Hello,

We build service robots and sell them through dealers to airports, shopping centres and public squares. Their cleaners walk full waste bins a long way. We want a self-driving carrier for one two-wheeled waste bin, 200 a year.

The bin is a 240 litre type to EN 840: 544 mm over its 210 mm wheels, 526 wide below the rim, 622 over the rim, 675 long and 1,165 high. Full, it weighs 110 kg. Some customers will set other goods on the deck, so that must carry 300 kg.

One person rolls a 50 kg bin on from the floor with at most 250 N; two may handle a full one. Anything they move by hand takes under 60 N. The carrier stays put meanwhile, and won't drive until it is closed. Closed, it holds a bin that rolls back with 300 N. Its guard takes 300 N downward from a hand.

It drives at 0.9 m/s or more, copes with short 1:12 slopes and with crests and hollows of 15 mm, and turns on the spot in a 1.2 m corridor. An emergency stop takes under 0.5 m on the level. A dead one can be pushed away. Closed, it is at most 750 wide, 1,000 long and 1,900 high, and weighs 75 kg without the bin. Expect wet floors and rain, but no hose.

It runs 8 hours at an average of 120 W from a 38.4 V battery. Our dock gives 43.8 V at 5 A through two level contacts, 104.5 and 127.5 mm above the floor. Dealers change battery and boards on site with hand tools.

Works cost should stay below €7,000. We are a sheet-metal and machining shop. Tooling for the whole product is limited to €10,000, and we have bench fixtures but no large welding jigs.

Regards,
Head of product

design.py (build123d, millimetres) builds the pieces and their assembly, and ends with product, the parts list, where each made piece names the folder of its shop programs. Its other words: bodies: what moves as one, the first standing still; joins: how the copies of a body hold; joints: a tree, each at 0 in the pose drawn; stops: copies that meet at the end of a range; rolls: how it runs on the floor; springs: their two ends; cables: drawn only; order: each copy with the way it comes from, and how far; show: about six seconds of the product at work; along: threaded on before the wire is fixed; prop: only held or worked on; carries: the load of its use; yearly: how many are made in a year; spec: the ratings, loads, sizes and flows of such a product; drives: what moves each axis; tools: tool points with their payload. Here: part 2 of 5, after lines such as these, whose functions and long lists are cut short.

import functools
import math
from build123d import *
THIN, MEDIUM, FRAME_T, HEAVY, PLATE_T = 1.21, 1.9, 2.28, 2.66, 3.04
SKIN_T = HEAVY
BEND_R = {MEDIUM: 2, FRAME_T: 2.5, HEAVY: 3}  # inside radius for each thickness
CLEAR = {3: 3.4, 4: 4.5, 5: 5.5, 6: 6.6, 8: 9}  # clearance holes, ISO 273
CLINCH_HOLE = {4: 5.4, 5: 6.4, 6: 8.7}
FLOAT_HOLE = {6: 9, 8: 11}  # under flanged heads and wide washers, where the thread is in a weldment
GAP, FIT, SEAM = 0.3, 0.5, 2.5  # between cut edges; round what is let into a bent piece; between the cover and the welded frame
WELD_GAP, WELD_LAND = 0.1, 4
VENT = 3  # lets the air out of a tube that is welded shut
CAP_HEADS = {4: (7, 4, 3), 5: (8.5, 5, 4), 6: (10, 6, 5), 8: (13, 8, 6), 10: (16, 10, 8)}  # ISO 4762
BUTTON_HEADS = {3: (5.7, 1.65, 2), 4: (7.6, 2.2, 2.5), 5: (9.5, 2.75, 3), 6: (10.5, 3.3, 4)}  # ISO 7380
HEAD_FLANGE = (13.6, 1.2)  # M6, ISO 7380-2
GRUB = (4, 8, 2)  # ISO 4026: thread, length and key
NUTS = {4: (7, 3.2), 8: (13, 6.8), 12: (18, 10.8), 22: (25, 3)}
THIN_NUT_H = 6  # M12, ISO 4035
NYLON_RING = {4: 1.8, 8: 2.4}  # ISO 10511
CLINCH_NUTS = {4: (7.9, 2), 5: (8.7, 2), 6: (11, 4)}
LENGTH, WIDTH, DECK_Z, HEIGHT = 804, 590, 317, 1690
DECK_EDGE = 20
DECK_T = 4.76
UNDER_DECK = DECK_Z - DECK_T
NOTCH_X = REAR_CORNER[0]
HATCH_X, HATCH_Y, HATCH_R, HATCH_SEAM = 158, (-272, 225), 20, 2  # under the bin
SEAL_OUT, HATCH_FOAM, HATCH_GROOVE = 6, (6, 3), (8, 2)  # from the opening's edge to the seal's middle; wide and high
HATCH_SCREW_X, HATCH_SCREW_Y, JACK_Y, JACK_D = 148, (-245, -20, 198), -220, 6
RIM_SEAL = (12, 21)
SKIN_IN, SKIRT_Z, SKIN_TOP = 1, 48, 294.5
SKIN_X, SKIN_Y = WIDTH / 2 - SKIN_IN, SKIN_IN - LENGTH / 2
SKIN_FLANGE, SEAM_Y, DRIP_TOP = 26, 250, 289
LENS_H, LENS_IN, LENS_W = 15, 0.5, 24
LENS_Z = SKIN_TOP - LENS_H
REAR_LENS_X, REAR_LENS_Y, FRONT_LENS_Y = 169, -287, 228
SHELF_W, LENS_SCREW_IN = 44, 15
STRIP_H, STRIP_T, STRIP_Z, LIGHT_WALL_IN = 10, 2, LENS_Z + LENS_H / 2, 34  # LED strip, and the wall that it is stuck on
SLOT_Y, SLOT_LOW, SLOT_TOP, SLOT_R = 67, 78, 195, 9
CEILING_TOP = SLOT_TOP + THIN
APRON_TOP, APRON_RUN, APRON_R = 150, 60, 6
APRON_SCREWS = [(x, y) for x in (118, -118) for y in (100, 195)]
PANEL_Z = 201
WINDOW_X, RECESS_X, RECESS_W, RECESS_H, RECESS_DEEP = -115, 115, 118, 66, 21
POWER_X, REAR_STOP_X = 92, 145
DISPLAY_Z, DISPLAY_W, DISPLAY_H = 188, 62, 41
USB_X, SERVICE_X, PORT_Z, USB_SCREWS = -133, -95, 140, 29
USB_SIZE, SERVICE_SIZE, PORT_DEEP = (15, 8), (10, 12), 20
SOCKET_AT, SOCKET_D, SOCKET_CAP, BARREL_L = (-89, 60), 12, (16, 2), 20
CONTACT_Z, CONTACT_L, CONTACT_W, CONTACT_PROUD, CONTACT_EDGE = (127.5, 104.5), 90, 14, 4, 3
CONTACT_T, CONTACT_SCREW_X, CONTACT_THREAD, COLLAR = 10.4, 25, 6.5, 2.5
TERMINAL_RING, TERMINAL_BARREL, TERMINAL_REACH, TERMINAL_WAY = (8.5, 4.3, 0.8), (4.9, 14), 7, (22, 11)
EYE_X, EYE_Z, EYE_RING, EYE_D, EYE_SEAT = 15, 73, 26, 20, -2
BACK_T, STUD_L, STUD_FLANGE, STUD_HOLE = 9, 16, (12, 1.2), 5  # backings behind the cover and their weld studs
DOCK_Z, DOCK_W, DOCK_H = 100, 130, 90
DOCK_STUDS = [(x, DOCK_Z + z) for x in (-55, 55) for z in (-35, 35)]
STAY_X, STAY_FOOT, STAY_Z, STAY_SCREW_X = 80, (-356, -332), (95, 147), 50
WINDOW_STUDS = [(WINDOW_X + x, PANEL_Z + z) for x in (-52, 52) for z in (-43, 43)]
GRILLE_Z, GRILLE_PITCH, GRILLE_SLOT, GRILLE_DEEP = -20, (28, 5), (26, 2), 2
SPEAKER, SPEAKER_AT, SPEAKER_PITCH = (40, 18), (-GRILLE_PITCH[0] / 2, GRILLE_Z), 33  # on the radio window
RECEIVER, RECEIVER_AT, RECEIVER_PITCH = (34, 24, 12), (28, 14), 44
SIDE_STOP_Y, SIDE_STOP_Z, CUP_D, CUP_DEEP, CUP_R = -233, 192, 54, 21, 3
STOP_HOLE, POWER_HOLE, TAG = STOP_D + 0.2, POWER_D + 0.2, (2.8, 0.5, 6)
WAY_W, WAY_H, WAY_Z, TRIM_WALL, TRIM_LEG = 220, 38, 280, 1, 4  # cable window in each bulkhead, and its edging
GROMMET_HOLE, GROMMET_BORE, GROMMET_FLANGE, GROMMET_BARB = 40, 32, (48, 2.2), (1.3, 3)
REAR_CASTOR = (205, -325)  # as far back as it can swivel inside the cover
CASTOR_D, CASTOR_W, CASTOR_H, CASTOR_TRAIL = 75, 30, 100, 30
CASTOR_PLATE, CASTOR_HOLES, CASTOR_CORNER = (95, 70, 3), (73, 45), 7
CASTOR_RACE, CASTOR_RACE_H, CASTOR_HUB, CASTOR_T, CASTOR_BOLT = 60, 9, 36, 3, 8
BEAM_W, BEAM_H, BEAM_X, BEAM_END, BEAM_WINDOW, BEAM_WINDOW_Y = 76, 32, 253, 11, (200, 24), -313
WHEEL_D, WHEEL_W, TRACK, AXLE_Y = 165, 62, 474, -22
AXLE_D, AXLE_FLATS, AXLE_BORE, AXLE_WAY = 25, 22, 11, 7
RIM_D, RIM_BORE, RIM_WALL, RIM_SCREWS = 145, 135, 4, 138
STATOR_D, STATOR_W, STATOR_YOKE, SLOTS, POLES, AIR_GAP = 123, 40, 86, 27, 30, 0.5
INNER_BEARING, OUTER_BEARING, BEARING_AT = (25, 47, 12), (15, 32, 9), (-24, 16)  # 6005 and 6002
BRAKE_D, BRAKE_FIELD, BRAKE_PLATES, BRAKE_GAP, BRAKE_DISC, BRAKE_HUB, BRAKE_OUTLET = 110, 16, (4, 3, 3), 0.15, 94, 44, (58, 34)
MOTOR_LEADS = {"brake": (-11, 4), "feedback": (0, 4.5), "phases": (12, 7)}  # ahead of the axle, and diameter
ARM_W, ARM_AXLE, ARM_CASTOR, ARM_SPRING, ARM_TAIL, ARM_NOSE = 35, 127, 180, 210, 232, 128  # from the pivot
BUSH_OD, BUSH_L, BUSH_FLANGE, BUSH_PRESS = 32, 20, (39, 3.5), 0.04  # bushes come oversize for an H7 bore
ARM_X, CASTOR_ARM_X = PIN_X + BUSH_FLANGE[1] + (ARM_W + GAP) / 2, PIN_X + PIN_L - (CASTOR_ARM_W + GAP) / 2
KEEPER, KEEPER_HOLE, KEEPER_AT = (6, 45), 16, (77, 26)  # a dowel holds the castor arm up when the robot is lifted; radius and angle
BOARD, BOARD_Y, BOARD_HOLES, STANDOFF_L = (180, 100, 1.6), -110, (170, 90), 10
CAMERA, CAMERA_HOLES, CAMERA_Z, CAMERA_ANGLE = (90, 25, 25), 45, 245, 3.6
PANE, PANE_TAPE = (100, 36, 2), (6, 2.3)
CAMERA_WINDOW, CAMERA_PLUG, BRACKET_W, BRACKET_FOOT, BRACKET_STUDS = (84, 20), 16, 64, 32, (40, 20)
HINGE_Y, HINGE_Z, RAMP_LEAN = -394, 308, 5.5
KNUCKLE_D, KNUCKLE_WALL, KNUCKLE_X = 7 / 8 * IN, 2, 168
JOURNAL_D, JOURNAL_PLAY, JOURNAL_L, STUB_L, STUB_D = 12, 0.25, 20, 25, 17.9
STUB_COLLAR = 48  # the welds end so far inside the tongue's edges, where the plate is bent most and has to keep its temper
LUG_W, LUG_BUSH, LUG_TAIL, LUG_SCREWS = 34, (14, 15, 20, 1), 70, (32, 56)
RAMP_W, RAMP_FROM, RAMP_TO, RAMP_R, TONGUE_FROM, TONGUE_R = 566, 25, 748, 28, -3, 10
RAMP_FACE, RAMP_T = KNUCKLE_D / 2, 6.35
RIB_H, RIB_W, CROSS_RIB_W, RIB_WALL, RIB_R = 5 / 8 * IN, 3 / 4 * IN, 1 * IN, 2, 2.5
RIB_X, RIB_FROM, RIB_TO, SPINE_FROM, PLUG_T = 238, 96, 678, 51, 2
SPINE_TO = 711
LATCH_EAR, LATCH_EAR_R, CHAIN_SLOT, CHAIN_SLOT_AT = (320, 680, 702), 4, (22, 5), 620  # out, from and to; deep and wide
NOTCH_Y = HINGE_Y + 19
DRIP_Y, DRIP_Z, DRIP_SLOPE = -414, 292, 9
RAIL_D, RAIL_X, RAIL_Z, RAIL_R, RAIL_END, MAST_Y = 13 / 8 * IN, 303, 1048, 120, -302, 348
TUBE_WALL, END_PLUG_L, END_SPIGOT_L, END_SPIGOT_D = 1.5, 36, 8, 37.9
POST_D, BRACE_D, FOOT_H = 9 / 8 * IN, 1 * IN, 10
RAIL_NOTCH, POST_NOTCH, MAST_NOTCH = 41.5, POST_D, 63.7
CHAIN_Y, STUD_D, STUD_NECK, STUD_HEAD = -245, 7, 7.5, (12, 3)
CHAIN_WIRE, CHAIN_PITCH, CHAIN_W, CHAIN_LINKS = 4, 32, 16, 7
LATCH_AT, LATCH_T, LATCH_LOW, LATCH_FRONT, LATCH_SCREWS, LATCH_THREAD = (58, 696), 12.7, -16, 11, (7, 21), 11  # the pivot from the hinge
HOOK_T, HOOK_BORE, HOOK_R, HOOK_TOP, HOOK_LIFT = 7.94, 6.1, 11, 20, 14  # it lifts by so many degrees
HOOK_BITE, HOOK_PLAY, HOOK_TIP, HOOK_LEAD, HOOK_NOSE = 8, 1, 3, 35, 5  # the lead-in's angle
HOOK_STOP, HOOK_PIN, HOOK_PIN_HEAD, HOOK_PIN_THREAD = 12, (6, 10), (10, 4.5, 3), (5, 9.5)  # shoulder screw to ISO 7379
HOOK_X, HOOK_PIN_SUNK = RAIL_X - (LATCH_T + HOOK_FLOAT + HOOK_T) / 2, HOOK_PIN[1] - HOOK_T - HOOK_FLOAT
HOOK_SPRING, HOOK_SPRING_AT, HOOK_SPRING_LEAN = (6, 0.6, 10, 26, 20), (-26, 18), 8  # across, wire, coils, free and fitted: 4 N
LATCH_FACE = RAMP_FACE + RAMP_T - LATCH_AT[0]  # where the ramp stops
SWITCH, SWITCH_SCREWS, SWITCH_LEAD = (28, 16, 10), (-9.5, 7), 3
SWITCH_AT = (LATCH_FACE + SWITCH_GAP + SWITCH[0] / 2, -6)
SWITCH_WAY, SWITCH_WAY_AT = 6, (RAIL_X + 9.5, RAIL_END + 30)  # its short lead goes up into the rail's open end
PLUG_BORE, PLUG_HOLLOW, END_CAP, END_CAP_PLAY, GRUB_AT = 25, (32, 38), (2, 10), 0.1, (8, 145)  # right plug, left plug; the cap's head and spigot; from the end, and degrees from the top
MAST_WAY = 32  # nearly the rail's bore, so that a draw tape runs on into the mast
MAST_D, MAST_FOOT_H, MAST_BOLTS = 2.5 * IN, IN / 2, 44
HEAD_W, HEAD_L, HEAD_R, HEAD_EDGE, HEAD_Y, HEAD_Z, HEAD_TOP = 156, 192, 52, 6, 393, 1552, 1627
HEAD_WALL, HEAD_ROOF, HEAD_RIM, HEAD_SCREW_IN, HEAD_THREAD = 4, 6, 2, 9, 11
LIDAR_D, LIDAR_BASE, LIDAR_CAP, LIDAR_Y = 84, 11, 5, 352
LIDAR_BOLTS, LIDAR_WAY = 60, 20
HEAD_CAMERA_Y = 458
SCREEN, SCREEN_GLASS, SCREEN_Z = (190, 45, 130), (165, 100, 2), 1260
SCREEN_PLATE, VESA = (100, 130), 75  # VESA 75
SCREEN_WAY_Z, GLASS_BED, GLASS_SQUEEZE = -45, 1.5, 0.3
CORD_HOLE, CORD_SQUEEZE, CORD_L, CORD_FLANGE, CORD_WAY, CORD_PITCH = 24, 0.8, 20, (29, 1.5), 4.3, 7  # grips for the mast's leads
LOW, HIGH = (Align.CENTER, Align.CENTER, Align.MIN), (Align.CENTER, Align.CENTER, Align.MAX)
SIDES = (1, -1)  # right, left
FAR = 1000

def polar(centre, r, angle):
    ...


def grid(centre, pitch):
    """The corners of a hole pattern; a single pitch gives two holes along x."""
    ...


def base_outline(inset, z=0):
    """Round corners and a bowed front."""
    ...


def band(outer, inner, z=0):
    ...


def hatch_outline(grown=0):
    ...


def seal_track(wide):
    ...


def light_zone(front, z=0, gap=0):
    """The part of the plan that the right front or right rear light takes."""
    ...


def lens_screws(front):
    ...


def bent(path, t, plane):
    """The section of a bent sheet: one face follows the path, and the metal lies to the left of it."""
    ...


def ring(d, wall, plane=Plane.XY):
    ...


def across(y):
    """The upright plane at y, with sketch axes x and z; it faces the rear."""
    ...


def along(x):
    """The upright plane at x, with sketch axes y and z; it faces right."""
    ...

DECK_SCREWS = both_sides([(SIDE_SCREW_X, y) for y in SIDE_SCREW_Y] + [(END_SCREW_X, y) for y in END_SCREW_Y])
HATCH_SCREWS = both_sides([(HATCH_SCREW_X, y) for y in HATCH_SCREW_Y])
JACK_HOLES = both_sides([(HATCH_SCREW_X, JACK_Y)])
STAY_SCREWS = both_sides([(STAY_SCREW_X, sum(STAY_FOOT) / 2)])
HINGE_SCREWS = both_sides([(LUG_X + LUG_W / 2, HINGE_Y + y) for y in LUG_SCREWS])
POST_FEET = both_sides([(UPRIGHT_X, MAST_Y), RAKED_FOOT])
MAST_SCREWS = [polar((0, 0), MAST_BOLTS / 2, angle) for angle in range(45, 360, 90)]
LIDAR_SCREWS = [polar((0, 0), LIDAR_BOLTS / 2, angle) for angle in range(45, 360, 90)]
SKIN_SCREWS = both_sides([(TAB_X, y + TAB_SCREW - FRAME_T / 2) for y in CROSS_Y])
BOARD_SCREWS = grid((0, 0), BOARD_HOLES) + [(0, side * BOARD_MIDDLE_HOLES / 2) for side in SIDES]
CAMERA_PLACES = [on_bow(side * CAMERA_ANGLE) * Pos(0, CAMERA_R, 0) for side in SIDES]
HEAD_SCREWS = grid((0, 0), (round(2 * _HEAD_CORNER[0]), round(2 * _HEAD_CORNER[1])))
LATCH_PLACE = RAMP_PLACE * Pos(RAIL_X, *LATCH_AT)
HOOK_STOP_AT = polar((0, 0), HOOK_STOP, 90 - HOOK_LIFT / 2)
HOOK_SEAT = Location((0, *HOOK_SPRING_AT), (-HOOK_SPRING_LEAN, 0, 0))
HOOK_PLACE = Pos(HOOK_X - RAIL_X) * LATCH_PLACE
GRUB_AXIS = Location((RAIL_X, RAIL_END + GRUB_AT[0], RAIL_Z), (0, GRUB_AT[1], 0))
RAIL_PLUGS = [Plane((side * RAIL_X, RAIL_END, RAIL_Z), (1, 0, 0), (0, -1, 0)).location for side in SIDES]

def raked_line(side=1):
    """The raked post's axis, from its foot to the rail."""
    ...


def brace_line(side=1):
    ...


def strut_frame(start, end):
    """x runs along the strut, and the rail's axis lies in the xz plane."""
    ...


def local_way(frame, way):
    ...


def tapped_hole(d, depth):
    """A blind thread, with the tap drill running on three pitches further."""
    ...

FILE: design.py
def make_control_board():
    with BuildPart() as board:
        with BuildSketch():
            Rectangle(*BOARD[:2])
            with Locations(*BOARD_SCREWS):
                Circle(1.6, mode=Mode.SUBTRACT)
        extrude(amount=BOARD[2])
    return board.part


def make_camera_bracket():
    """The camera's back bears on y = 0.."""
    high = CAMERA_Z - CEILING_TOP
    with BuildPart() as bracket:
        extrude(bent([(-BRACKET_FOOT, 0), (0, 0), (0, high + CAMERA[2] / 2)], MEDIUM, Plane.YZ), BRACKET_W / 2, both=True)
        with Locations(*grid((0, -BRACKET_STUDS[1]), BRACKET_STUDS[0])):
            Hole(CLEAR[4] / 2)
        with BuildSketch(Plane.XZ):
            with Locations(*grid((0, high), CAMERA_HOLES)):
                Circle(CLEAR[3] / 2)
            with Locations((0, high)):
                Circle(CAMERA_PLUG / 2)
        extrude(amount=MEDIUM, mode=Mode.SUBTRACT)
    return bracket.part


# ---------------------------------------------------------------- Covers


def make_cover():
    """One strip, rolled round all four corners and welded shut on the left side."""
    below_flange = SKIN_TOP - SKIN_T - BEND_R[SKIN_T]
    with BuildPart() as cover:
        extrude(band(SKIN_IN, SKIN_IN + SKIN_T, SKIRT_Z), SKIN_TOP - SKIRT_Z)
        with BuildSketch(Plane.YZ):  # the front slot, and all that the apron covers
            edge = SLOT_Y - SLOT_R - THIN
            Polygon((SLOT_Y, 0), (LENGTH, 0), (LENGTH, SLOT_TOP), (edge, SLOT_TOP), (edge, SLOT_LOW + 2), (SLOT_Y, SLOT_LOW + 2), align=None)
            with Locations((REAR_LENS_Y, below_flange)):
                Rectangle(FRONT_LENS_Y - REAR_LENS_Y, DECK_EDGE, align=Align.MIN)
        extrude(amount=WIDTH, both=True, mode=Mode.SUBTRACT)
        for front in (False, True):
            notch = extrude(light_zone(front, LENS_Z), DECK_EDGE, dir=(0, 0, 1), mode=Mode.SUBTRACT)
            mirror(notch, Plane.YZ, mode=Mode.SUBTRACT)
        with Locations((0, SKIN_Y, DRIP_TOP)):
            Box(2 * REAR_LENS_X, DECK_EDGE, DECK_EDGE, align=LOW, mode=Mode.SUBTRACT)
        section = [(SKIN_X, LENS_Z), (SKIN_X, SKIN_TOP), (SKIN_X - SKIN_FLANGE, SKIN_TOP)]
        flange = extrude(bent(section, SKIN_T, across(REAR_LENS_Y)), FRONT_LENS_Y - REAR_LENS_Y, dir=(0, 1, 0))
        mirror(flange, Plane.YZ)
        with Locations(*[(x, y, SKIN_TOP) for x, y in SKIN_SCREWS]):
            Hole(FLOAT_HOLE[6] / 2, SKIN_T)
        with BuildSketch(across(SKIN_Y)):
            with Locations((WINDOW_X, PANEL_Z), (RECESS_X, PANEL_Z)):
                Rectangle(RECESS_W, RECESS_H)
            with Locations((0, DISPLAY_Z)):
                Rectangle(DISPLAY_W + 2 * FIT, DISPLAY_H + 2 * FIT)
            with Locations((USB_X, PORT_Z)):
                Rectangle(*USB_SIZE)
            with Locations(*grid((USB_X, PORT_Z), USB_SCREWS)):
                Circle(CLEAR[3] / 2)
            with Locations((SERVICE_X, PORT_Z)):
                Rectangle(*SERVICE_SIZE)
            with Locations(SOCKET_AT):
                Circle(SOCKET_D / 2 + GAP)
            with Locations(*[(0, z) for z in CONTACT_Z]):
                SlotOverall(CONTACT_L + 2 * (COLLAR + FIT), CONTACT_W + 2 * (COLLAR + FIT))
            with Locations(*grid((0, EYE_Z), 2 * EYE_X)):
                Circle(EYE_RING / 2 + FIT)
        extrude(amount=-SKIN_T, mode=Mode.SUBTRACT)
        with Locations(Location((0, SIDE_STOP_Y, SIDE_STOP_Z), (0, 90, 0))):
            Hole(CUP_D / 2)
        for place in CAMERA_PLACES:
            with Locations(place * Pos(0, CAMERA[1], CAMERA_Z)):
                Box(CAMERA_WINDOW[0], CAMERA[1], CAMERA_WINDOW[1], mode=Mode.SUBTRACT)
        with Locations((-SKIN_X, SEAM_Y, SLOT_TOP)):
            Box(DECK_EDGE, WELD_GAP, DECK_Z, align=LOW, mode=Mode.SUBTRACT)
    return cover.part


def make_cover_stay():
    """Welded beside the dock block and screwed into the castor beam: it takes the docking push.."""
    (heel, toe), (low, high), web = STAY_FOOT, STAY_Z, CASTOR_H + HEAVY
    panel, back, over = SKIN_Y + SKIN_T, REAR_CASTOR[1] - BEAM_W / 2 - SEAM, CASTOR_H + BEAM_H + SEAM
    with BuildPart() as stay:
        extrude(bent([(-STAY_X, high), (-STAY_X, web), (STAY_X, web), (STAY_X, high)], HEAVY, across(heel)), toe - heel, dir=(0, 1, 0))
        with BuildSketch(along(STAY_X)):
            Polygon((panel, low), (back, CASTOR_H + BEAM_H / 2), (back, over), (heel, over), (heel, high), (panel, high), align=None)
        mirror(extrude(amount=-HEAVY), Plane.YZ)
        with Locations(*STAY_SCREWS):
            Hole(CLINCH_HOLE[6] / 2)
    return stay.part


def make_camera_pane():
    with BuildPart() as pane:
        with BuildSketch():
            RectangleRounded(*PANE[:2], 3)
        extrude(amount=PANE[2])
    return pane.part


def apron_form(inset):
    """The apron's outside, or with inset its inside, as a solid that runs on to the rear."""
    rise = APRON_TOP - SLOT_LOW
    slope = math.atan2(rise, APRON_RUN)
    knee = SLOT_LOW - inset * math.tan(math.pi / 4 - slope / 2)
    with BuildPart() as form:
        extrude(base_outline(SKIN_IN + inset, 0), knee, dir=(0, 0, 1))
        extrude(form.faces().sort_by(Axis.Z)[-1], APRON_TOP - inset - knee, taper=90 - math.degrees(slope))
        level = form.edges().filter_by(lambda edge: edge.bounding_box().size.Z < 0.01)
        fillet(level.filter_by_position(Axis.Z, SKIRT_Z, SLOT_TOP), APRON_R - inset)
    return form.part


def make_apron():
    """The sloping floor of the front slot, with its lip."""
    with BuildPart() as apron:
        add(apron_form(0))
        add(apron_form(MEDIUM), mode=Mode.SUBTRACT)
        with Locations((0, SLOT_Y + SEAM, SKIRT_Z)):
            Box(FAR, FAR, FAR, align=(Align.CENTER, Align.MIN, Align.MIN), mode=Mode.INTERSECT)
        with Locations(*APRON_SCREWS):
            Hole(FLOAT_HOLE[6] / 2)
    return apron.part


def corner_piece(front, outer, inner, high, hole):
    """A flat piece that follows the right front or right rear corner; turned over, it fits the left."""
    with BuildPart() as piece:
        extrude(band(outer, inner) & light_zone(front, 0, FIT), high, dir=(0, 0, 1))
        if hole:
            with Locations(*lens_screws(front)):
                Hole(hole / 2)
    return piece.part


def make_rear_lens():
    """Tapped M4, and screwed from below: it slides out with the deck in place."""
    return corner_piece(False, LENS_IN, LENS_IN + LENS_W, LENS_H, 4)


def make_front_lens():
    return corner_piece(True, LENS_IN, LENS_IN + LENS_W, LENS_H, 4)


def make_rear_shelf():
    """Stiffens the cover's corner and carries the lens.."""
    return corner_piece(False, SKIN_IN + SKIN_T, SHELF_W, MEDIUM, CLEAR[4])


def make_front_shelf():
    return corner_piece(True, SKIN_IN + SKIN_T, SHELF_W, MEDIUM, CLEAR[4])


def make_rear_light_wall():
    """Stands on the shelf behind the lens. The LED strip is stuck on its outer face, so that it shines out, and is cooled by it.."""
    return corner_piece(False, LIGHT_WALL_IN, LIGHT_WALL_IN + MEDIUM, LENS_H, 0)


def make_front_light_wall():
    return corner_piece(True, LIGHT_WALL_IN, LIGHT_WALL_IN + MEDIUM, LENS_H, 0)


def make_button_box():
    """The rear recess: its floor's face is z = 0, and its four walls butt on the cover."""
    x, y, high, r = RECESS_W / 2, RECESS_H / 2, RECESS_DEEP - SKIN_T, BEND_R[MEDIUM]
    with BuildPart() as box:
        extrude(bent([(x, high), (x, 0), (-x, 0), (-x, high)], MEDIUM, Plane.XZ), y - r - MEDIUM, both=True)
        extrude(bent([(y, high), (y, 0), (-y, 0), (-y, high)], MEDIUM, Plane.YZ), x - r - MEDIUM, both=True)
        with BuildSketch(Plane.XY.offset(r)):  # above the bends the walls run on to meet at the corners
            with GridLocations(2 * x + MEDIUM, 0, 2, 1):
                Rectangle(MEDIUM, 2 * (y - WELD_GAP))
            with GridLocations(0, 2 * y + MEDIUM, 1, 2):
                Rectangle(2 * (x - WELD_GAP), MEDIUM)
        extrude(amount=high - r)
        with Locations((POWER_X - RECESS_X, 0)):
            Hole(POWER_HOLE / 2)
        with Locations((REAR_STOP_X - RECESS_X, 0)):
            Hole(STOP_HOLE / 2)
    return box.part


def make_button_cup():
    """The round recess on each side; its floor's face is z = 0."""
    with BuildPart() as cup:
        with BuildSketch(Plane.XZ) as wall:
            r, rim = CUP_D / 2, CUP_DEEP - SKIN_T
            Polygon((0, -MEDIUM), (r + MEDIUM, -MEDIUM), (r + MEDIUM, rim), (r, rim), (r, 0), (0, 0), align=None)
            fillet(wall.vertices().sort_by_distance((r + MEDIUM, -MEDIUM))[0], CUP_R + MEDIUM)
            fillet(wall.vertices().sort_by_distance((r, 0))[0], CUP_R)
        revolve(axis=Axis.Z)
        Hole(STOP_HOLE / 2)
    return cup.part


def stud_holes(spots):
    """Holes for weld studs in a backing whose front is z = 0, sunk for the studs' flanges."""
    with Locations(*spots):
        CounterBoreHole(STUD_HOLE / 2, STUD_FLANGE[0] / 2 + FIT, STUD_FLANGE[1] + GAP)


def make_dock_block():
    """Insulates the charging strips and holds the two docking eyes; z = 0 bears on the cover's inside."""
    front = SKIN_T + 0.5
    strips, eyes = [(0, z - DOCK_Z) for z in CONTACT_Z], grid((0, EYE_Z - DOCK_Z), 2 * EYE_X)
    with BuildPart() as block:
        with BuildSketch():
            RectangleRounded(DOCK_W, DOCK_H, 6)
        extrude(amount=-BACK_T)
        with BuildSketch():
            with Locations(*strips):
                SlotOverall(CONTACT_L + 2 * COLLAR, CONTACT_W + 2 * COLLAR)
            with Locations(*eyes):
                Circle(EYE_RING / 2)
        extrude(amount=front)
        with BuildSketch(Plane.XY.offset(SKIN_T + CONTACT_PROUD - CONTACT_T)):
            with Locations(*strips):
                SlotOverall(CONTACT_L + 2 * GAP, CONTACT_W + 2 * GAP)
        extrude(amount=CONTACT_T, mode=Mode.SUBTRACT)
        with Locations(*strips), GridLocations(2 * CONTACT_SCREW_X, 0, 2, 1):
            Hole(CLEAR[4] / 2)
        with BuildSketch():  # for the ring terminals
            with Locations(*strips):
                SlotOverall(*TERMINAL_WAY)
        extrude(amount=-BACK_T, mode=Mode.SUBTRACT)
        with Locations(*[(x, y, front) for x, y in eyes]):
            CounterBoreHole(SOCKET_D / 2 + GAP, EYE_D / 2 + GAP, front - EYE_SEAT)
        stud_holes([(x, z - DOCK_Z) for x, z in DOCK_STUDS])
    return block.part


def make_charging_strip():
    with BuildPart() as strip:
        with BuildSketch():
            SlotOverall(CONTACT_L, CONTACT_W)
        extrude(amount=CONTACT_T)
        fillet(strip.edges().group_by(Axis.Z)[-1], CONTACT_EDGE)
        with Locations(Plane.XY.reverse()), GridLocations(CONTACT_SCREW_X, 0, 3, 1):  # the middle one takes the lead
            tapped_hole(4, CONTACT_THREAD)
    return strip.part


def make_radio_window():
    """A plastic pane in the metal cover, for the antenna, the call receiver and the loudspeaker; z = 0 bears on the cover's inside."""
    with BuildPart() as window:
        with BuildSketch():
            RectangleRounded(RECESS_W + 12, RECESS_H + 40, 6)
        extrude(amount=-BACK_T)
        Box(RECESS_W - 2 * FIT, RECESS_H - 2 * FIT, SKIN_T, align=LOW)
        with BuildSketch(Plane.XY.offset(SKIN_T - GRILLE_DEEP)):
            with Locations((0, GRILLE_Z)), GridLocations(*GRILLE_PITCH, 4, 4):
                SlotOverall(*GRILLE_SLOT)
        extrude(amount=GRILLE_DEEP, mode=Mode.SUBTRACT)
        with BuildSketch():  # only the slots before the sealed loudspeaker go through
            with Locations(SPEAKER_AT), GridLocations(*GRILLE_PITCH, 1, 4):
                SlotOverall(*GRILLE_SLOT)
        extrude(amount=BACK_T, both=True, mode=Mode.SUBTRACT)
        with Locations(*[(x, y, -BACK_T) for x, y in window_screws()]):
            Cylinder(1.15, BACK_T - 0.8, align=LOW, mode=Mode.SUBTRACT)
        stud_holes([(x - WINDOW_X, z - PANEL_Z) for x, z in WINDOW_STUDS])
    return window.part


def window_screws():
    return grid(SPEAKER_AT, (SPEAKER_PITCH, SPEAKER_PITCH)) + grid(RECEIVER_AT, RECEIVER_PITCH)


# ---------------------------------------------------------------- Deck and ramp


def make_deck_plate():
    with BuildPart() as deck:
        extrude(base_outline(0), DECK_T, dir=(0, 0, 1))
        with Locations((0, NOTCH_Y)):
            Box(2 * NOTCH_X, FAR, FAR, align=(Align.CENTER, Align.MAX, Align.CENTER), mode=Mode.SUBTRACT)
        extrude(hatch_outline(HATCH_SEAM), DECK_T, mode=Mode.SUBTRACT)
        with Locations(*DECK_SCREWS):
            Hole(FLOAT_HOLE[6] / 2)
        with Locations(*HINGE_SCREWS):
            Hole(CLEAR[6] / 2)
        with Locations(*POST_FEET):
            Hole(FLOAT_HOLE[8] / 2)
        with Locations((0, MAST_Y)):
            Hole(CORD_HOLE / 2 + FIT)
            with Locations(*MAST_SCREWS):
                Hole(CLEAR[6] / 2)
    return deck.part


def hatch_blank():
    with BuildPart() as blank:
        extrude(hatch_outline(), DECK_T)
        with Locations(*HATCH_SCREWS):
            Hole(FLOAT_HOLE[6] / 2)
        with Locations(*JACK_HOLES):
            Hole(JACK_D / 2)
    return blank.part


def make_hatch():
    """Lies flush in the deck, over the battery, the fuse and the boards, with its seal in a groove. Two of its screws jack it out.."""
    with BuildPart() as hatch:
        add(hatch_blank())
        extrude(seal_track(HATCH_GROOVE[0]), HATCH_GROOVE[1], dir=(0, 0, 1), mode=Mode.SUBTRACT)
    return hatch.part


def make_deck_rim():
    with BuildPart() as rim:
        extrude(band(0, MEDIUM), DECK_EDGE - DECK_T, dir=(0, 0, 1))
        with Locations((0, -LENGTH / 2)):
            Box(2 * NOTCH_X, DECK_EDGE, FAR, mode=Mode.SUBTRACT)
    return rim.part


def make_drip_lip():
    """Stiffens the deck's notch, and sheds what runs off the hinge clear of the charging strips."""
    knee = DRIP_Z + (NOTCH_Y - DRIP_Y) * math.tan(math.radians(DRIP_SLOPE))
    with BuildPart() as lip:
        extrude(bent([(NOTCH_Y, UNDER_DECK), (NOTCH_Y, knee), (DRIP_Y, DRIP_Z)], MEDIUM, Plane.YZ), KNUCKLE_X, both=True)
    return lip.part


def make_hinge_lug():
    """An eye in the deck's notch, on a tail that is screwed under the deck."""
    top = UNDER_DECK - HINGE_Z
    with BuildPart() as lug:
        with BuildSketch(Plane.YZ) as side:
            Circle(KNUCKLE_D / 2)
            Polygon((0, -KNUCKLE_D / 2), (LUG_TAIL, -KNUCKLE_D / 2), (LUG_TAIL, top), (0, top), align=None)
            fillet(side.vertices().sort_by_distance((KNUCKLE_D / 2, top))[0], 6.5)
            Circle(LUG_BUSH[0] / 2, mode=Mode.SUBTRACT)
        extrude(amount=LUG_W / 2, both=True)
        with Locations(*[(0, y) for y in LUG_SCREWS]):
            Hole(3)
    return lug.part


def make_knuckle():
    with BuildPart() as knuckle:
        extrude(ring(KNUCKLE_D, KNUCKLE_WALL, Plane.YZ), KNUCKLE_X - STUB_COLLAR, both=True)
        Cylinder(VENT / 2, KNUCKLE_D, align=HIGH, mode=Mode.SUBTRACT)
    return knuckle.part


def make_hinge_stub():
    """Welded into each end of the knuckle and dressed flush. The plate lies on its collar unwelded, and its journal runs in the lug's bush.."""
    with BuildPart() as stub:
        with Locations((0, 0, -STUB_COLLAR)):
            Cylinder(STUB_D / 2, STUB_L, align=HIGH)
        Cylinder(KNUCKLE_D / 2, STUB_COLLAR, align=HIGH)
        Cylinder((JOURNAL_D - JOURNAL_PLAY) / 2, JOURNAL_L, align=LOW)
        ends = stub.edges().group_by(Axis.Z)
        chamfer(ends[0] + ends[-1], 1)
    return stub.part

def make_ramp_plate():
    """Sketched from the hinge's axis; the ribs lie on z = 0."""
    ear_x, ear_from, ear_to = LATCH_EAR
    with BuildPart() as plate:
        with BuildSketch() as outline:
            with Locations((0, RAMP_FROM)):
                RectangleRounded(RAMP_W, RAMP_TO - RAMP_FROM, RAMP_R, align=(Align.CENTER, Align.MIN))
            with Locations((0, TONGUE_FROM)):
                Rectangle(2 * KNUCKLE_X, RAMP_R + RAMP_FROM, align=(Align.CENTER, Align.MIN))
            fillet([outline.vertices().sort_by_distance((side * KNUCKLE_X, RAMP_FROM))[0] for side in SIDES], TONGUE_R)
            with Locations((0, ear_from)):  # the catch takes this ear, beside the bin's way
                RectangleRounded(ear_x, ear_to - ear_from, LATCH_EAR_R, align=Align.MIN)
            fillet([outline.vertices().sort_by_distance((RAMP_W / 2, y))[0] for y in (ear_from, ear_to)], LATCH_EAR_R)
            for side in SIDES:  # each takes a link of its chain on edge
                with Locations((side * RAMP_W / 2, CHAIN_SLOT_AT)):
                    SlotOverall(2 * CHAIN_SLOT[0], CHAIN_SLOT[1], side * 30, mode=Mode.SUBTRACT)
        extrude(amount=-RAMP_T)
    return plate.part


def rib(width, length, mitres=(0, 0), hollow=True):
    """Rectangular tube or bar along x, with its ends cut square or mitred; length is on its middle line."""
    with BuildPart() as tube:
        with BuildSketch(Plane.YZ):
            RectangleRounded(width, RIB_H, RIB_R)
            if hollow:
                RectangleRounded(width - 2 * RIB_WALL, RIB_H - 2 * RIB_WALL, RIB_R - RIB_WALL, mode=Mode.SUBTRACT)
        extrude(amount=length, both=True)
        for end, mitre in zip((-1, 1), mitres):
            split(bisect_by=Plane((end * length / 2, 0, 0), z_dir=Vector(end, -end * math.tan(math.radians(mitre)), 0)), keep=Keep.BOTTOM)
    return tube.part


RIBS = {"spine": (CROSS_RIB_W, SPINE_TO - SPINE_FROM - 2 * PLUG_T, (0, 0)), "side": (RIB_W, RIB_TO - RIB_FROM - RIB_W, (-45, 45)),
        "end": (RIB_W, RIB_X - RIB_W / 2 - CROSS_RIB_W / 2, (0, 45)), "middle": (CROSS_RIB_W, RIB_X - RIB_W - CROSS_RIB_W / 2, (0, 0))}


def make_spine_rib():
    return rib(*RIBS["spine"])


def make_side_rib():
    """Solid, since the bin's wheels run over it."""
    return rib(*RIBS["side"], hollow=False)


def make_end_rib():
    return rib(*RIBS["end"])


def make_middle_rib():
    return rib(*RIBS["middle"])


def on_latch(x, y, z):
    """A point of the product, as the catch's block sees it."""
    return (LATCH_PLACE.inverse() * Pos(x, y, z)).position


def latch_seats():
    """Where the block's two screws bear on its underside."""
    return [Pos(RAIL_X, RAIL_END + y, LATCH_PLACE.position.Z + LATCH_LOW) * Rot(180, 0, 0) for y in LATCH_SCREWS]


def latch_outline():
    """The block from the side: level along the rail, with its stop face on the ramp's slant."""
    top, low = RAIL_Z - RAIL_D / 2 + 1.5, LATCH_PLACE.position.Z + LATCH_LOW
    level = [(RAIL_END, low), (LATCH_PLACE.position.Y + LATCH_FRONT / 2, low), (RAIL_END + END_PLUG_L - 1, top), (RAIL_END + END_CAP[0] + GAP, top)]
    corners = [tuple(on_latch(RAIL_X, y, z))[1:] for y, z in level]
    with BuildSketch(Plane.YZ) as side:
        Polygon((LATCH_FACE, corners[0][1]), *corners[:2], (LATCH_FRONT, -HOOK_R / 2), (LATCH_FRONT, HOOK_STOP), *corners[2:], (LATCH_FACE, HOOK_R), align=None)
    return side.sketch


def make_latch_block():
    """Hangs under the right rail's plug: it stops the ramp, and carries the hook and the ramp's switch.."""
    with BuildPart() as block:
        extrude(latch_outline(), LATCH_T / 2, both=True)
        with Locations(LATCH_PLACE.inverse() * RAIL_PLUGS[0]):
            Cylinder(RAIL_D / 2, FAR, mode=Mode.SUBTRACT)
        with Locations(*[LATCH_PLACE.inverse() * seat for seat in latch_seats()]):
            Hole(CLEAR[5] / 2)
        with Locations(Location((-LATCH_T / 2, 0, 0), (0, -90, 0))):
            CounterBoreHole(HOOK_PIN_THREAD[0] / 2, HOOK_PIN[0] / 2, HOOK_PIN_SUNK)
        with Locations(Plane.YZ):
            with Locations(HOOK_STOP_AT):
                Hole(2)
            with Locations(*[(SWITCH_AT[0] + y, SWITCH_AT[1]) for y in SWITCH_SCREWS]):
                Hole(1.5)
    return block.part


def make_latch_hook():
    """Rides over the ramp's ear and drops behind it, in line with its pivot."""
    ear, barb = LATCH_EAR[2] - LATCH_AT[1], LATCH_FACE - RAMP_T - HOOK_PLAY
    tip, roof, chin = ear - HOOK_BITE, ear + 2, HOOK_TOP - HOOK_NOSE
    nose, throat = barb - HOOK_TIP - (chin - tip) / math.tan(math.radians(HOOK_LEAD)), LATCH_FACE + WELD_LAND
    rounded = [(throat + roof + HOOK_R, -HOOK_R), (HOOK_R, -HOOK_R), (HOOK_R, HOOK_TOP), (nose, HOOK_TOP), (nose, chin), (throat, roof)]
    pin = CAP_HEADS[4][0]
    with BuildPart() as hook:
        with BuildSketch(Plane.YZ) as side:
            Polygon(*rounded[:-1], (barb - HOOK_TIP, tip), (barb, tip), (barb, roof), rounded[-1], align=None)
            fillet([side.vertices().sort_by_distance(corner)[0] for corner in rounded], 2.5)
            Circle(HOOK_BORE / 2, mode=Mode.SUBTRACT)
            with Locations((0, HOOK_STOP_AT[1])):  # a screw's head in this slot ends its swing both ways
                SlotOverall(pin + 2 * HOOK_STOP_AT[0], pin + 2 * FIT, mode=Mode.SUBTRACT)
            with Locations(HOOK_SPRING_AT):
                Rectangle(HOOK_SPRING[0] + FIT, HOOK_R, -HOOK_SPRING_LEAN, align=(Align.CENTER, Align.MIN), mode=Mode.SUBTRACT)
        extrude(amount=HOOK_T / 2, both=True)
    return hook.part


def make_latch_spring():
    """The room that the coil takes as fitted.."""
    with BuildPart() as spring:
        extrude(ring(*HOOK_SPRING[:2]), HOOK_SPRING[4])
    return spring.part


# ---------------------------------------------------------------- Guard rail, mast and head


def cope(at, way, d):
    """Notches a tube's end to sit on another tube."""
    with Locations(Plane(at, z_dir=way)):
        Cylinder(d / 2, FAR, mode=Mode.SUBTRACT)


def make_rail_half():
    """From the mast's axis, round the corner to the rear end; turned over, it is the left half."""
    end = RAIL_END + END_PLUG_L - MAST_Y
    with BuildPart() as rail:
        with BuildLine() as path:
            FilletPolyline((0, 0), (RAIL_X, 0), (RAIL_X, end), radius=RAIL_R)
        sweep(ring(RAIL_D, TUBE_WALL, Plane.YZ), path.wire())
        cope((0, 0, 0), (0, 0, 1), MAST_NOTCH)
        with Locations(Location((RAIL_X, CHAIN_Y - MAST_Y, 0), (0, 90, 0))):
            Hole(STUD_D / 2 + 0.05, RAIL_D)
    return rail.part


def rail_end(short=0):
    """Carries the rail on to z = 0, or to so much short of it, with a spigot in its bore."""
    with BuildPart() as end:
        with Locations((0, 0, -short)):
            Cylinder(RAIL_D / 2, END_PLUG_L - short, align=HIGH)
        with Locations((0, 0, -END_PLUG_L)):
            Cylinder(END_SPIGOT_D / 2, END_SPIGOT_L, align=HIGH)
        chamfer(end.edges().group_by(Axis.Z)[0], 1)
    return end.part


def make_rail_plug():
    """Closes the left rail's end at z = 0."""
    with BuildPart() as plug:
        add(rail_end())
        chamfer(plug.edges().group_by(Axis.Z)[-1], 1)
        with Locations((0, 0, -END_PLUG_L - END_SPIGOT_L)):
            Cylinder(PLUG_HOLLOW[0] / 2, PLUG_HOLLOW[1], align=LOW, mode=Mode.SUBTRACT)
    return plug.part


def latch_plug_holes():
    """Where the right plug is drilled, with z pointing out of each hole: the mouths of the catch's threads and the grub screw's, and the floors of the spring's seat and the lead's way."""
    under = [Location((RAIL_X, RAIL_END + y, RAIL_Z - RAIL_D / 2), (180, 0, 0)) for y in LATCH_SCREWS]
    seat, way = HOOK_PLACE * HOOK_SEAT * Location((0, 0, HOOK_SPRING[4]), (180, 0, 0)), Location((*SWITCH_WAY_AT, RAIL_Z), (180, 0, 0))
    return [RAIL_PLUGS[0].inverse() * place for place in (*under, GRUB_AXIS * Pos(0, 0, RAIL_D / 2), seat, way)]


def make_latch_plug():
    """Ends the right rail, and carries the ramp's catch. It is bored through, so that the switch's leads are drawn and coupled at the open end.."""
    *threads, grub, seat, way = latch_plug_holes()
    with BuildPart() as plug:
        add(rail_end(END_CAP[0]))
        Hole(PLUG_BORE / 2, END_PLUG_L + END_SPIGOT_L)
        chamfer(plug.edges().group_by(Axis.Z)[-1].sort_by(SortBy.RADIUS)[0], 0.5)
        with Locations(*threads):
            tapped_hole(5, LATCH_THREAD)
        with Locations(grub):
            tapped_hole(GRUB[0], LATCH_THREAD)
        for place, d in ((seat, HOOK_SPRING[0] + FIT), (way, SWITCH_WAY)):
            with Locations(place):
                Cylinder(d / 2, RAIL_D, align=LOW, mode=Mode.SUBTRACT)
    return plug.part


def make_rail_cap():
    """Closes the right rail's end at z = 0; a grub screw from below holds it."""
    head, spigot = END_CAP
    with BuildPart() as cap:
        Cylinder(RAIL_D / 2, head, align=HIGH)
        Cylinder((PLUG_BORE - END_CAP_PLAY) / 2, head + spigot, align=HIGH)
        ends = cap.edges().group_by(Axis.Z)
        chamfer(ends[0] + ends[-1], 1)
    return cap.part


def make_chain_stud():
    """Goes through the chain's first link and the rail, and is plug welded on the rail's inside."""
    with BuildPart() as stud:
        Cylinder(STUD_HEAD[0] / 2, STUD_HEAD[1], align=HIGH)
        Cylinder(STUD_D / 2, STUD_NECK + RAIL_D - GAP, align=LOW)
        chamfer(stud.edges().group_by(Axis.Z)[-1], 0.5)
    return stud.part


def make_upright_post():
    length = RAIL_Z - DECK_Z - FOOT_H
    with BuildPart() as post:
        extrude(ring(POST_D, TUBE_WALL, Plane.YZ), length)
        cope((length, 0, 0), (0, 0, 1), RAIL_NOTCH)
    return post.part


def brace_vent():
    """How far up the raked post the brace's axis leaves its wall."""
    (start, end), (foot, top) = brace_line(), raked_line()
    return round((start - foot).length + POST_D / 2 / math.tan(math.radians((end - start).get_angle(top - foot))))


def make_right_raked_post():
    foot, top = raked_line()
    frame, length = strut_frame(foot, top), (top - foot).length
    with BuildPart() as post:
        extrude(ring(POST_D, TUBE_WALL, along(-POST_D)), length + POST_D)
        split(bisect_by=Plane((0, 0, 0), z_dir=local_way(frame, Vector(0, 0, 1))))
        cope((length, 0, 0), local_way(frame, Vector(0, 1, 0)), RAIL_NOTCH)
        with Locations((brace_vent(), 0, 0)):
            Cylinder(VENT / 2, POST_D, align=HIGH, mode=Mode.SUBTRACT)
    return post.part


def make_left_raked_post():
    with BuildPart() as post:
        mirror(make_right_raked_post(), Plane.XZ)
    return post.part


def brace_copes():
    """Where the brace meets the raked post and the rail: point, direction and diameter of each."""
    (start, end), (foot, top) = brace_line(), raked_line()
    frame = strut_frame(start, end)
    return [(Vector(), local_way(frame, top - foot), POST_NOTCH), (Vector((end - start).length, 0, 0), local_way(frame, Vector(0, 1, 0)), RAIL_NOTCH)]


def make_brace():
    with BuildPart() as brace:
        extrude(ring(BRACE_D, TUBE_WALL, Plane.YZ), brace_copes()[1][0].X)
        for at, way, d in brace_copes():
            cope(at, way, d)
    return brace.part


def make_post_foot():
    """Welded under each post and dressed flush; a screw from under the deck holds it."""
    with BuildPart() as foot:
        Cylinder(POST_D / 2, FOOT_H, align=LOW)
        Hole(4)
    return foot.part


def make_mast():
    with BuildPart() as mast:
        extrude(ring(MAST_D, TUBE_WALL), HEAD_Z - DECK_Z - MAST_FOOT_H)
        with Locations(Location((0, MAST_D / 2, SCREEN_Z + SCREEN_WAY_Z - DECK_Z - MAST_FOOT_H), (90, 0, 0))):
            Hole(CORD_HOLE / 2 + FIT, MAST_D / 4)
        for side, d in zip(SIDES, (MAST_WAY, VENT)):  # inside the rail's halves
            with Locations(Location((side * MAST_D / 2, 0, RAIL_Z - DECK_Z - MAST_FOOT_H), (0, side * 90, 0))):
                Hole(d / 2, MAST_D / 4)
    return mast.part


def make_mast_foot():
    with BuildPart() as foot:
        extrude(ring(MAST_D, (MAST_D - CORD_HOLE) / 2), MAST_FOOT_H)
        with Locations(*MAST_SCREWS):
            Hole(3)
    return foot.part


def make_screen_plate():
    with BuildPart() as plate:
        with BuildSketch():
            RectangleRounded(*SCREEN_PLATE, 10)
            with GridLocations(VESA, VESA, 2, 2):
                Circle(CLEAR[4] / 2, mode=Mode.SUBTRACT)
            with Locations((0, SCREEN_WAY_Z)):
                Circle(CORD_HOLE / 2, mode=Mode.SUBTRACT)
        extrude(amount=PLATE_T)
    return plate.part


def make_head_floor():
    """Welded on the mast."""
    inset = HEAD_RIM + GAP
    with BuildPart() as floor:
        with BuildSketch():
            RectangleRounded(HEAD_W - 2 * inset, HEAD_L - 2 * inset, HEAD_R - inset)
            with Locations(*HEAD_SCREWS):
                Circle(CLEAR[4] / 2, mode=Mode.SUBTRACT)
            with Locations((0, MAST_Y - HEAD_Y)):
                Circle(CORD_HOLE / 2, mode=Mode.SUBTRACT)
            with Locations((0, HEAD_CAMERA_Y - HEAD_Y)):
                Circle(CAMERA_PLUG / 2, mode=Mode.SUBTRACT)
                with GridLocations(CAMERA_HOLES, 0, 2, 1):
                    Circle(CLEAR[3] / 2, mode=Mode.SUBTRACT)
        extrude(amount=PLATE_T)
    return floor.part


def make_head_shell():
    high = HEAD_TOP - HEAD_Z
    with BuildPart() as shell:
        with BuildSketch():
            RectangleRounded(HEAD_W, HEAD_L, HEAD_R)
        extrude(amount=high)
        fillet(shell.edges().group_by(Axis.Z)[-1], HEAD_EDGE)
        with BuildSketch():
            SlotOverall(HEAD_L - 2 * HEAD_WALL, HEAD_W - 2 * HEAD_WALL, rotation=90)
        extrude(amount=high - HEAD_ROOF, mode=Mode.SUBTRACT)
        with BuildSketch():  # rebate for the floor
            RectangleRounded(HEAD_W - 2 * HEAD_RIM, HEAD_L - 2 * HEAD_RIM, HEAD_R - HEAD_RIM)
        extrude(amount=PLATE_T, mode=Mode.SUBTRACT)
        with Locations(Plane.XY.offset(PLATE_T).reverse()), Locations(*HEAD_SCREWS):
            tapped_hole(4, HEAD_THREAD)
        with Locations((0, LIDAR_Y - HEAD_Y)):
            Hole(LIDAR_WAY / 2)
            with Locations(*LIDAR_SCREWS):
                Hole(CLEAR[4] / 2)
    return shell.part


# ---------------------------------------------------------------- Standard parts


def key_socket(af, z, depth):
    with BuildSketch(Plane.XY.offset(z)) as hexagon:
        RegularPolygon(af / 2, 6, major_radius=False)
    extrude(hexagon.sketch, -depth, mode=Mode.SUBTRACT)


@functools.cache
def cap_screw(d, length):
    across_head, high, key = CAP_HEADS[d]
    with BuildPart() as screw:
        Cylinder(across_head / 2, high, align=LOW)
        Cylinder(d / 2, length, align=HIGH)
        key_socket(key, high, 0.55 * high)
    return screw.part


def domed_head(across_head, high):
    with BuildSketch(Plane.XZ) as half:
        with BuildLine():
            Polyline((0.2 * across_head, high), (0, high), (0, 0), (across_head / 2, 0), (across_head / 2, 0.15 * high))
            RadiusArc((across_head / 2, 0.15 * high), (0.2 * across_head, high), -0.6 * across_head)
        make_face()
    revolve(half.sketch, Axis.Z)


@functools.cache
def button_screw(d, length):
    across_head, high, key = BUTTON_HEADS[d]
    with BuildPart() as screw:
        domed_head(across_head, high)
        Cylinder(d / 2, length, align=HIGH)
        key_socket(key, high, 0.6 * high)
    return screw.part


@functools.cache
def make_flange_screw():
    """ISO 7380-2 M6 x 12."""
    with BuildPart() as screw:
        add(button_screw(6, 12))
        Cylinder(HEAD_FLANGE[0] / 2, HEAD_FLANGE[1], align=LOW)
    return screw.part


def make_grub_screw():
    d, length, key = GRUB
    with BuildPart() as screw:
        Cylinder(d / 2, length, align=HIGH)
        chamfer(screw.edges().group_by(Axis.Z)[0], 0.5)
        key_socket(key, 0, 3)
    return screw.part


@functools.cache
def make_keeper_pin():
    """ISO 2338."""
    with BuildPart() as pin:
        Cylinder(KEEPER[0] / 2, KEEPER[1], align=LOW)
        chamfer(pin.edges().filter_by(GeomType.CIRCLE), 0.6)
    return pin.part


@functools.cache
def make_tapping_screw():
    with BuildPart() as screw:
        domed_head(5.5, 2.4)
        Cylinder(1.45, 9.5, align=HIGH)
        chamfer(screw.edges().group_by(Axis.Z)[0], 1.1)
    return screw.part


@functools.cache
def hex_nut(d, locking=False, thin=False):
    af, high = NUTS[d][0], THIN_NUT_H if thin else NUTS[d][1]
    with BuildPart() as nut:
        with BuildSketch():
            RegularPolygon(af / 2, 6, major_radius=False)
        extrude(amount=high)
        if locking:
            Cylinder(0.47 * af, high + NYLON_RING[d], align=LOW)
        Hole(d / 2)
    return nut.part


@functools.cache
def clinch_nut(d):
    with BuildPart() as nut:
        Cylinder(CLINCH_NUTS[d][0] / 2, CLINCH_NUTS[d][1], align=LOW)
        Cylinder(CLINCH_HOLE[d] / 2, 0.9, align=HIGH)
        Hole(d / 2)
    return nut.part


@functools.cache
def make_clinch_stud():
    with BuildPart() as stud:
        Cylinder(2, 12, align=LOW)
    return stud.part


@functools.cache
def make_weld_stud():
    with BuildPart() as stud:
        Cylinder(STUD_FLANGE[0] / 2, STUD_FLANGE[1], align=LOW)
        Cylinder(2, STUD_L, align=LOW)
        chamfer(stud.edges().group_by(Axis.Z)[-1], 0.4)
    return stud.part


@functools.cache
def sleeve(outside, bore, length):
    """A washer, a standoff or a bearing's ring."""
    with BuildPart() as part:
        extrude(ring(outside, (outside - bore) / 2), length)
    return part.part


@functools.cache
def flanged_bush(bore, outside, length, flange_d, flange_t):
    with BuildPart() as bush:
        Cylinder((outside + BUSH_PRESS) / 2, length - flange_t, align=HIGH)
        chamfer(bush.edges().group_by(Axis.Z)[0], 0.4)
        Cylinder(flange_d / 2, flange_t, align=LOW)
        Hole(bore / 2)
    return bush.part


def make_hook_screw():
    """ISO 7379; its shoulder seats on z = 0."""
    (head_d, head_h, key), (d, length), (shoulder_d, shoulder_l) = HOOK_PIN_HEAD, HOOK_PIN_THREAD, HOOK_PIN
    with BuildPart() as screw:
        Cylinder(shoulder_d / 2 - 0.01, shoulder_l, align=LOW)
        Cylinder(d / 2, length, align=HIGH)
        chamfer(screw.edges().group_by(Axis.Z)[0], 0.5)
        with Locations((0, 0, shoulder_l)):
            Cylinder(head_d / 2, head_h, align=LOW)
        key_socket(key, shoulder_l + head_h, 0.55 * head_h)
    return screw.part


def make_grommet():
    """The wall's outer face is z = 0."""
    (flange_d, flange_t), (barb, barb_l) = GROMMET_FLANGE, GROMMET_BARB
    with BuildPart() as grommet:
        Cylinder(flange_d / 2, flange_t, align=LOW)
        fillet(grommet.edges().group_by(Axis.Z)[-1], flange_t / 2)
        Cylinder(GROMMET_HOLE / 2, FRAME_T, align=HIGH)
        with Locations((0, 0, -FRAME_T)):
            Cone(GROMMET_HOLE / 2 - barb, GROMMET_HOLE / 2 + barb, barb_l, align=HIGH)
        with Locations((0, 0, flange_t / 2)):
            Cylinder(GROMMET_BORE / 2, GROMMET_HOLE, align=HIGH, mode=Mode.SUBTRACT)
        for y, d in MOTOR_LEADS.values():
            with Locations((0, y)):
                Hole(d / 2)
    return grommet.part


def make_edge_trim():
    """A U-strip, laid round a bulkhead's cable window."""
    with BuildPart() as trim:
        with BuildSketch(Plane.XZ):
            SlotOverall(WAY_W + 2 * TRIM_LEG, WAY_H + 2 * TRIM_LEG)
            SlotOverall(WAY_W - 2 * TRIM_WALL, WAY_H - 2 * TRIM_WALL, mode=Mode.SUBTRACT)
        extrude(amount=FRAME_T / 2 + TRIM_WALL, both=True)
        with BuildSketch(Plane.XZ):
            Rectangle(2 * WAY_W, 2 * WAY_H)
            SlotOverall(WAY_W, WAY_H, mode=Mode.SUBTRACT)
        extrude(amount=FRAME_T / 2, both=True, mode=Mode.SUBTRACT)
    return trim.part


def make_cord_grip():
    """Its flange seats on z = 0."""
    with BuildPart() as grip:
        Cylinder((CORD_HOLE + CORD_SQUEEZE) / 2, CORD_L - CORD_FLANGE[1], align=HIGH)
        chamfer(grip.edges().group_by(Axis.Z)[0], 1)
        Cylinder(CORD_FLANGE[0] / 2, CORD_FLANGE[1], align=LOW)
        Hole(CORD_WAY / 2)
        with PolarLocations(CORD_PITCH, 4):
            Hole(CORD_WAY / 2)
    return grip.part


def make_hatch_seal():
    with BuildPart() as seal:
        extrude(seal_track(HATCH_FOAM[0]), HATCH_FOAM[1], dir=(0, 0, -1))
    return seal.part


def make_rim_seal():
    """Stuck under the deck inside its rim."""
    with BuildPart() as seal:
        extrude(band(MEDIUM, MEDIUM + RIM_SEAL[0]), RIM_SEAL[1], dir=(0, 0, -1))
        with Locations((0, -LENGTH / 2)):
            Box(2 * NOTCH_X, 2 * DECK_EDGE, FAR, mode=Mode.SUBTRACT)
    return seal.part


def make_pane_tape():
    """A frame of tape between the flat pane and the bow."""
    wide, thick = PANE_TAPE
    with BuildPart() as tape:
        with BuildSketch():
            RectangleRounded(*PANE[:2], 3)
            Rectangle(PANE[0] - 2 * wide, PANE[1] - 2 * wide, mode=Mode.SUBTRACT)
        extrude(amount=thick)
    return tape.part


def make_ring_terminal():
    """Bent at a right angle: the lead leaves along z."""
    outside, bore, t = TERMINAL_RING
    with BuildPart() as terminal:
        with BuildSketch():
            Circle(outside / 2)
            Rectangle(TERMINAL_REACH, 0.4 * outside, align=(Align.MIN, Align.CENTER))
            Circle(bore / 2, mode=Mode.SUBTRACT)
        extrude(amount=t)
        with Locations((TERMINAL_REACH, 0)):
            Cylinder(TERMINAL_BARREL[0] / 2, TERMINAL_BARREL[1], align=LOW)
    return terminal.part


def make_chain():
    """DIN 5685-C; it hangs from the inside of its first link."""
    middle = (CHAIN_W - CHAIN_WIRE) / 2
    with BuildPart() as link:
        with BuildSketch(Plane.YZ, mode=Mode.PRIVATE) as loop:
            SlotOverall(CHAIN_PITCH + CHAIN_WIRE, 2 * middle, rotation=90)
        with BuildSketch():
            with Locations((0, middle)):
                Circle(CHAIN_WIRE / 2)
        sweep(path=loop.sketch.wire())
    step = CHAIN_PITCH - 0.02
    return Part([Location((0, 0, -CHAIN_PITCH / 2 - i * step), (0, 0, 90 * (i % 2))) * link.part.solid() for i in range(CHAIN_LINKS)])


def make_tube_plug():
    with BuildPart() as plug:
        with BuildSketch():
            RectangleRounded(CROSS_RIB_W, RIB_H, RIB_R)
        extrude(amount=PLUG_T)
        with BuildSketch():
            RectangleRounded(CROSS_RIB_W - 2 * RIB_WALL, RIB_H - 2 * RIB_WALL, RIB_R)
            RectangleRounded(CROSS_RIB_W - 7, RIB_H - 7, 1, mode=Mode.SUBTRACT)
        extrude(amount=-12)
    return plug.part


# ---------------------------------------------------------------- Castor, bought: the plate's top is z = 0

CASTOR_AXLE = Location((0, -CASTOR_TRAIL, CASTOR_D / 2 - CASTOR_H), (0, 90, 0))
CROWN_Z = -CASTOR_PLATE[2] - CASTOR_RACE_H


def make_castor_plate():
    with BuildPart() as plate:
        with BuildSketch():
            RectangleRounded(*CASTOR_PLATE[:2], CASTOR_CORNER)
            with GridLocations(*CASTOR_HOLES, 2, 2):
                Circle(CLEAR[8] / 2, mode=Mode.SUBTRACT)
        extrude(amount=-CASTOR_PLATE[2])
        with Locations((0, 0, -CASTOR_PLATE[2])):  # upper ball race
            Cone(0.46 * CASTOR_RACE, 0.4 * CASTOR_RACE, CASTOR_RACE_H / 2 - 0.05, align=HIGH)
        Cylinder(CASTOR_BOLT * 0.75, CASTOR_T + 0.1 - CROWN_Z, align=HIGH)  # king pin, riveted under the fork
        with Locations((0, 0, CROWN_Z - CASTOR_T - 0.1)):
            Cone(CASTOR_BOLT * 0.75, CASTOR_BOLT * 1.1, 2.5, align=HIGH)
    return plate.part


def make_castor_fork():
    with BuildPart() as fork:
        with BuildSketch(Plane.XZ):
            with Locations((0, CROWN_Z - CASTOR_H)):
                RectangleRounded(CASTOR_HUB + 2 * CASTOR_T, 2 * CASTOR_H, 2.5 * CASTOR_T)
                RectangleRounded(CASTOR_HUB, 2 * (CASTOR_H - CASTOR_T), 1.5 * CASTOR_T, mode=Mode.SUBTRACT)
        extrude(amount=CASTOR_D, both=True)
        with BuildSketch(Plane.YZ):
            y, z, eye = -CASTOR_TRAIL, CASTOR_AXLE.position.Z, 1.4 * CASTOR_BOLT
            Polygon((-CASTOR_RACE / 2, CROWN_Z), (y - eye, z), polar((y, z), eye, -40), (CASTOR_RACE / 2, CROWN_Z - CASTOR_RACE_H), (CASTOR_RACE / 2, CROWN_Z), align=None)
            with Locations((y, z)):
                Circle(eye + 0.1)
        extrude(amount=CASTOR_D, both=True, mode=Mode.INTERSECT)
        with Locations((0, 0, CROWN_Z)):  # lower ball race
            Cone(CASTOR_RACE / 2, 0.46 * CASTOR_RACE, CASTOR_RACE_H / 2, align=LOW)
        Cylinder(CASTOR_BOLT * 0.75 + 0.05, CASTOR_T - CROWN_Z, align=HIGH, mode=Mode.SUBTRACT)
        with Locations(CASTOR_AXLE):
            Cylinder(CASTOR_BOLT / 2, CASTOR_HUB + 2 * CASTOR_T + 12)
        for side in SIDES:  # the axle bolt's head and nut
            with BuildSketch(along(side * (CASTOR_HUB / 2 + CASTOR_T))):
                with Locations((y, z)):
                    RegularPolygon(NUTS[8][0] / 2, 6, major_radius=False)
            extrude(amount=side * 5)
    return fork.part


def make_castor_wheel():
    with BuildPart() as wheel:
        with Locations(CASTOR_AXLE):
            Cylinder(CASTOR_D / 2, CASTOR_W)
        fillet(wheel.edges().filter_by(GeomType.CIRCLE), 5)
        with Locations(CASTOR_AXLE):
            with Locations((0, 0, -CASTOR_W / 2), (0, 0, CASTOR_W / 2)):
                Cylinder(CASTOR_D / 3, CASTOR_W / 2, mode=Mode.SUBTRACT)
            Cylinder(1.5 * CASTOR_BOLT, CASTOR_HUB - 0.4)
            Hole(CASTOR_BOLT / 2 + 0.05)
    return wheel.part


# ---------------------------------------------------------------- Hub motor, bought: z runs outward from the tread's middle

AXLE_END = ARM_X - ARM_W / 2 - TRACK / 2
RIM_FACE = WHEEL_W / 2 - 1
TOOTH_AT, TOOTH_L, TOOTH_W = (STATOR_D + STATOR_YOKE) / 4 - 1, (STATOR_D - STATOR_YOKE) / 2, 5.5
BRAKE_BACK = AXLE_END + ARM_W + FIT
ARMATURE_AT = BRAKE_BACK + BRAKE_FIELD
DISC_AT = ARMATURE_AT + BRAKE_PLATES[0] + BRAKE_GAP
COUNTER_AT = DISC_AT + BRAKE_PLATES[1] + BRAKE_GAP


def make_motor_axle():
    with BuildPart() as axle:
        with Locations((0, 0, AXLE_END)):
            Cylinder(AXLE_D / 2, BEARING_AT[1] - AXLE_END, align=LOW)
            with GridLocations(AXLE_FLATS + AXLE_D, 0, 2, 1):
                Box(AXLE_D, AXLE_D, ARM_W + FIT, align=LOW, mode=Mode.SUBTRACT)
        with Locations((0, 0, BEARING_AT[1])):
            Cylinder(OUTER_BEARING[0] / 2, OUTER_BEARING[2], align=LOW)
        with Locations((0, 0, BEARING_AT[0] + INNER_BEARING[2])):  # shoulder between the bearing and the stator
            Cylinder(AXLE_D / 2 + 3, -BEARING_AT[0] - INNER_BEARING[2] - RIM_WALL, align=LOW)
        with Locations((0, 0, BRAKE_BACK)):  # the leads' way, from the stator to the brake's body
            Cylinder(AXLE_BORE / 2, -BRAKE_BACK - RIM_WALL, align=LOW, mode=Mode.SUBTRACT)
        with Locations(*[Location((0, 0, z), (0, 90, 0)) for z in (BRAKE_BACK + BRAKE_FIELD / 2, -2 * RIM_WALL)]):
            Cylinder(AXLE_WAY / 2, AXLE_D, align=LOW, mode=Mode.SUBTRACT)
    return axle.part


def make_motor_stator():
    with BuildPart() as stator:
        with BuildSketch():
            Circle(STATOR_D / 2)
            Circle(STATOR_D / 2 - 2, mode=Mode.SUBTRACT)
            with PolarLocations(STATOR_D / 2, SLOTS, start_angle=180 / SLOTS):
                Rectangle(8, 2, mode=Mode.SUBTRACT)
            with PolarLocations(TOOTH_AT, SLOTS):
                Rectangle(TOOTH_L, TOOTH_W)
            Circle(STATOR_YOKE / 2)
            Circle(STATOR_YOKE / 2 - 6, mode=Mode.SUBTRACT)
        extrude(amount=STATOR_W / 2, both=True)
        Cylinder(STATOR_YOKE / 2 - 3, 2 * RIM_WALL)
        Hole(AXLE_D / 2)
    return stator.part


def make_motor_winding():
    """A coil on each tooth, and the ring that links them."""
    with BuildPart() as winding:
        with PolarLocations(TOOTH_AT, SLOTS):
            Box(TOOTH_L - 3, 10, STATOR_W + 8)
            Box(TOOTH_L, TOOTH_W, STATOR_W, mode=Mode.SUBTRACT)
        extrude(ring(STATOR_YOKE + 4, 3, Plane.XY.offset(-STATOR_W / 2 - 3)), 2)
    return winding.part


def make_motor_encoder():
    """The board with the encoder and the three Hall sensors."""
    with BuildPart() as board:
        extrude(ring(STATOR_YOKE - 16, 12), 1.6)
        with PolarLocations(STATOR_YOKE / 2 - 14, 4):
            Box(5, 5, 4, align=LOW)
    return board.part


def make_motor_magnets():
    """Thirty magnets in their steel ring."""
    with BuildPart() as magnets:
        with BuildSketch():
            Circle(RIM_BORE / 2)
            Circle(STATOR_D / 2 + AIR_GAP, mode=Mode.SUBTRACT)
            with PolarLocations(STATOR_D / 2 + AIR_GAP, POLES):
                Rectangle(5, 1, mode=Mode.SUBTRACT)
        extrude(amount=STATOR_W / 2 + 1, both=True)
    return magnets.part
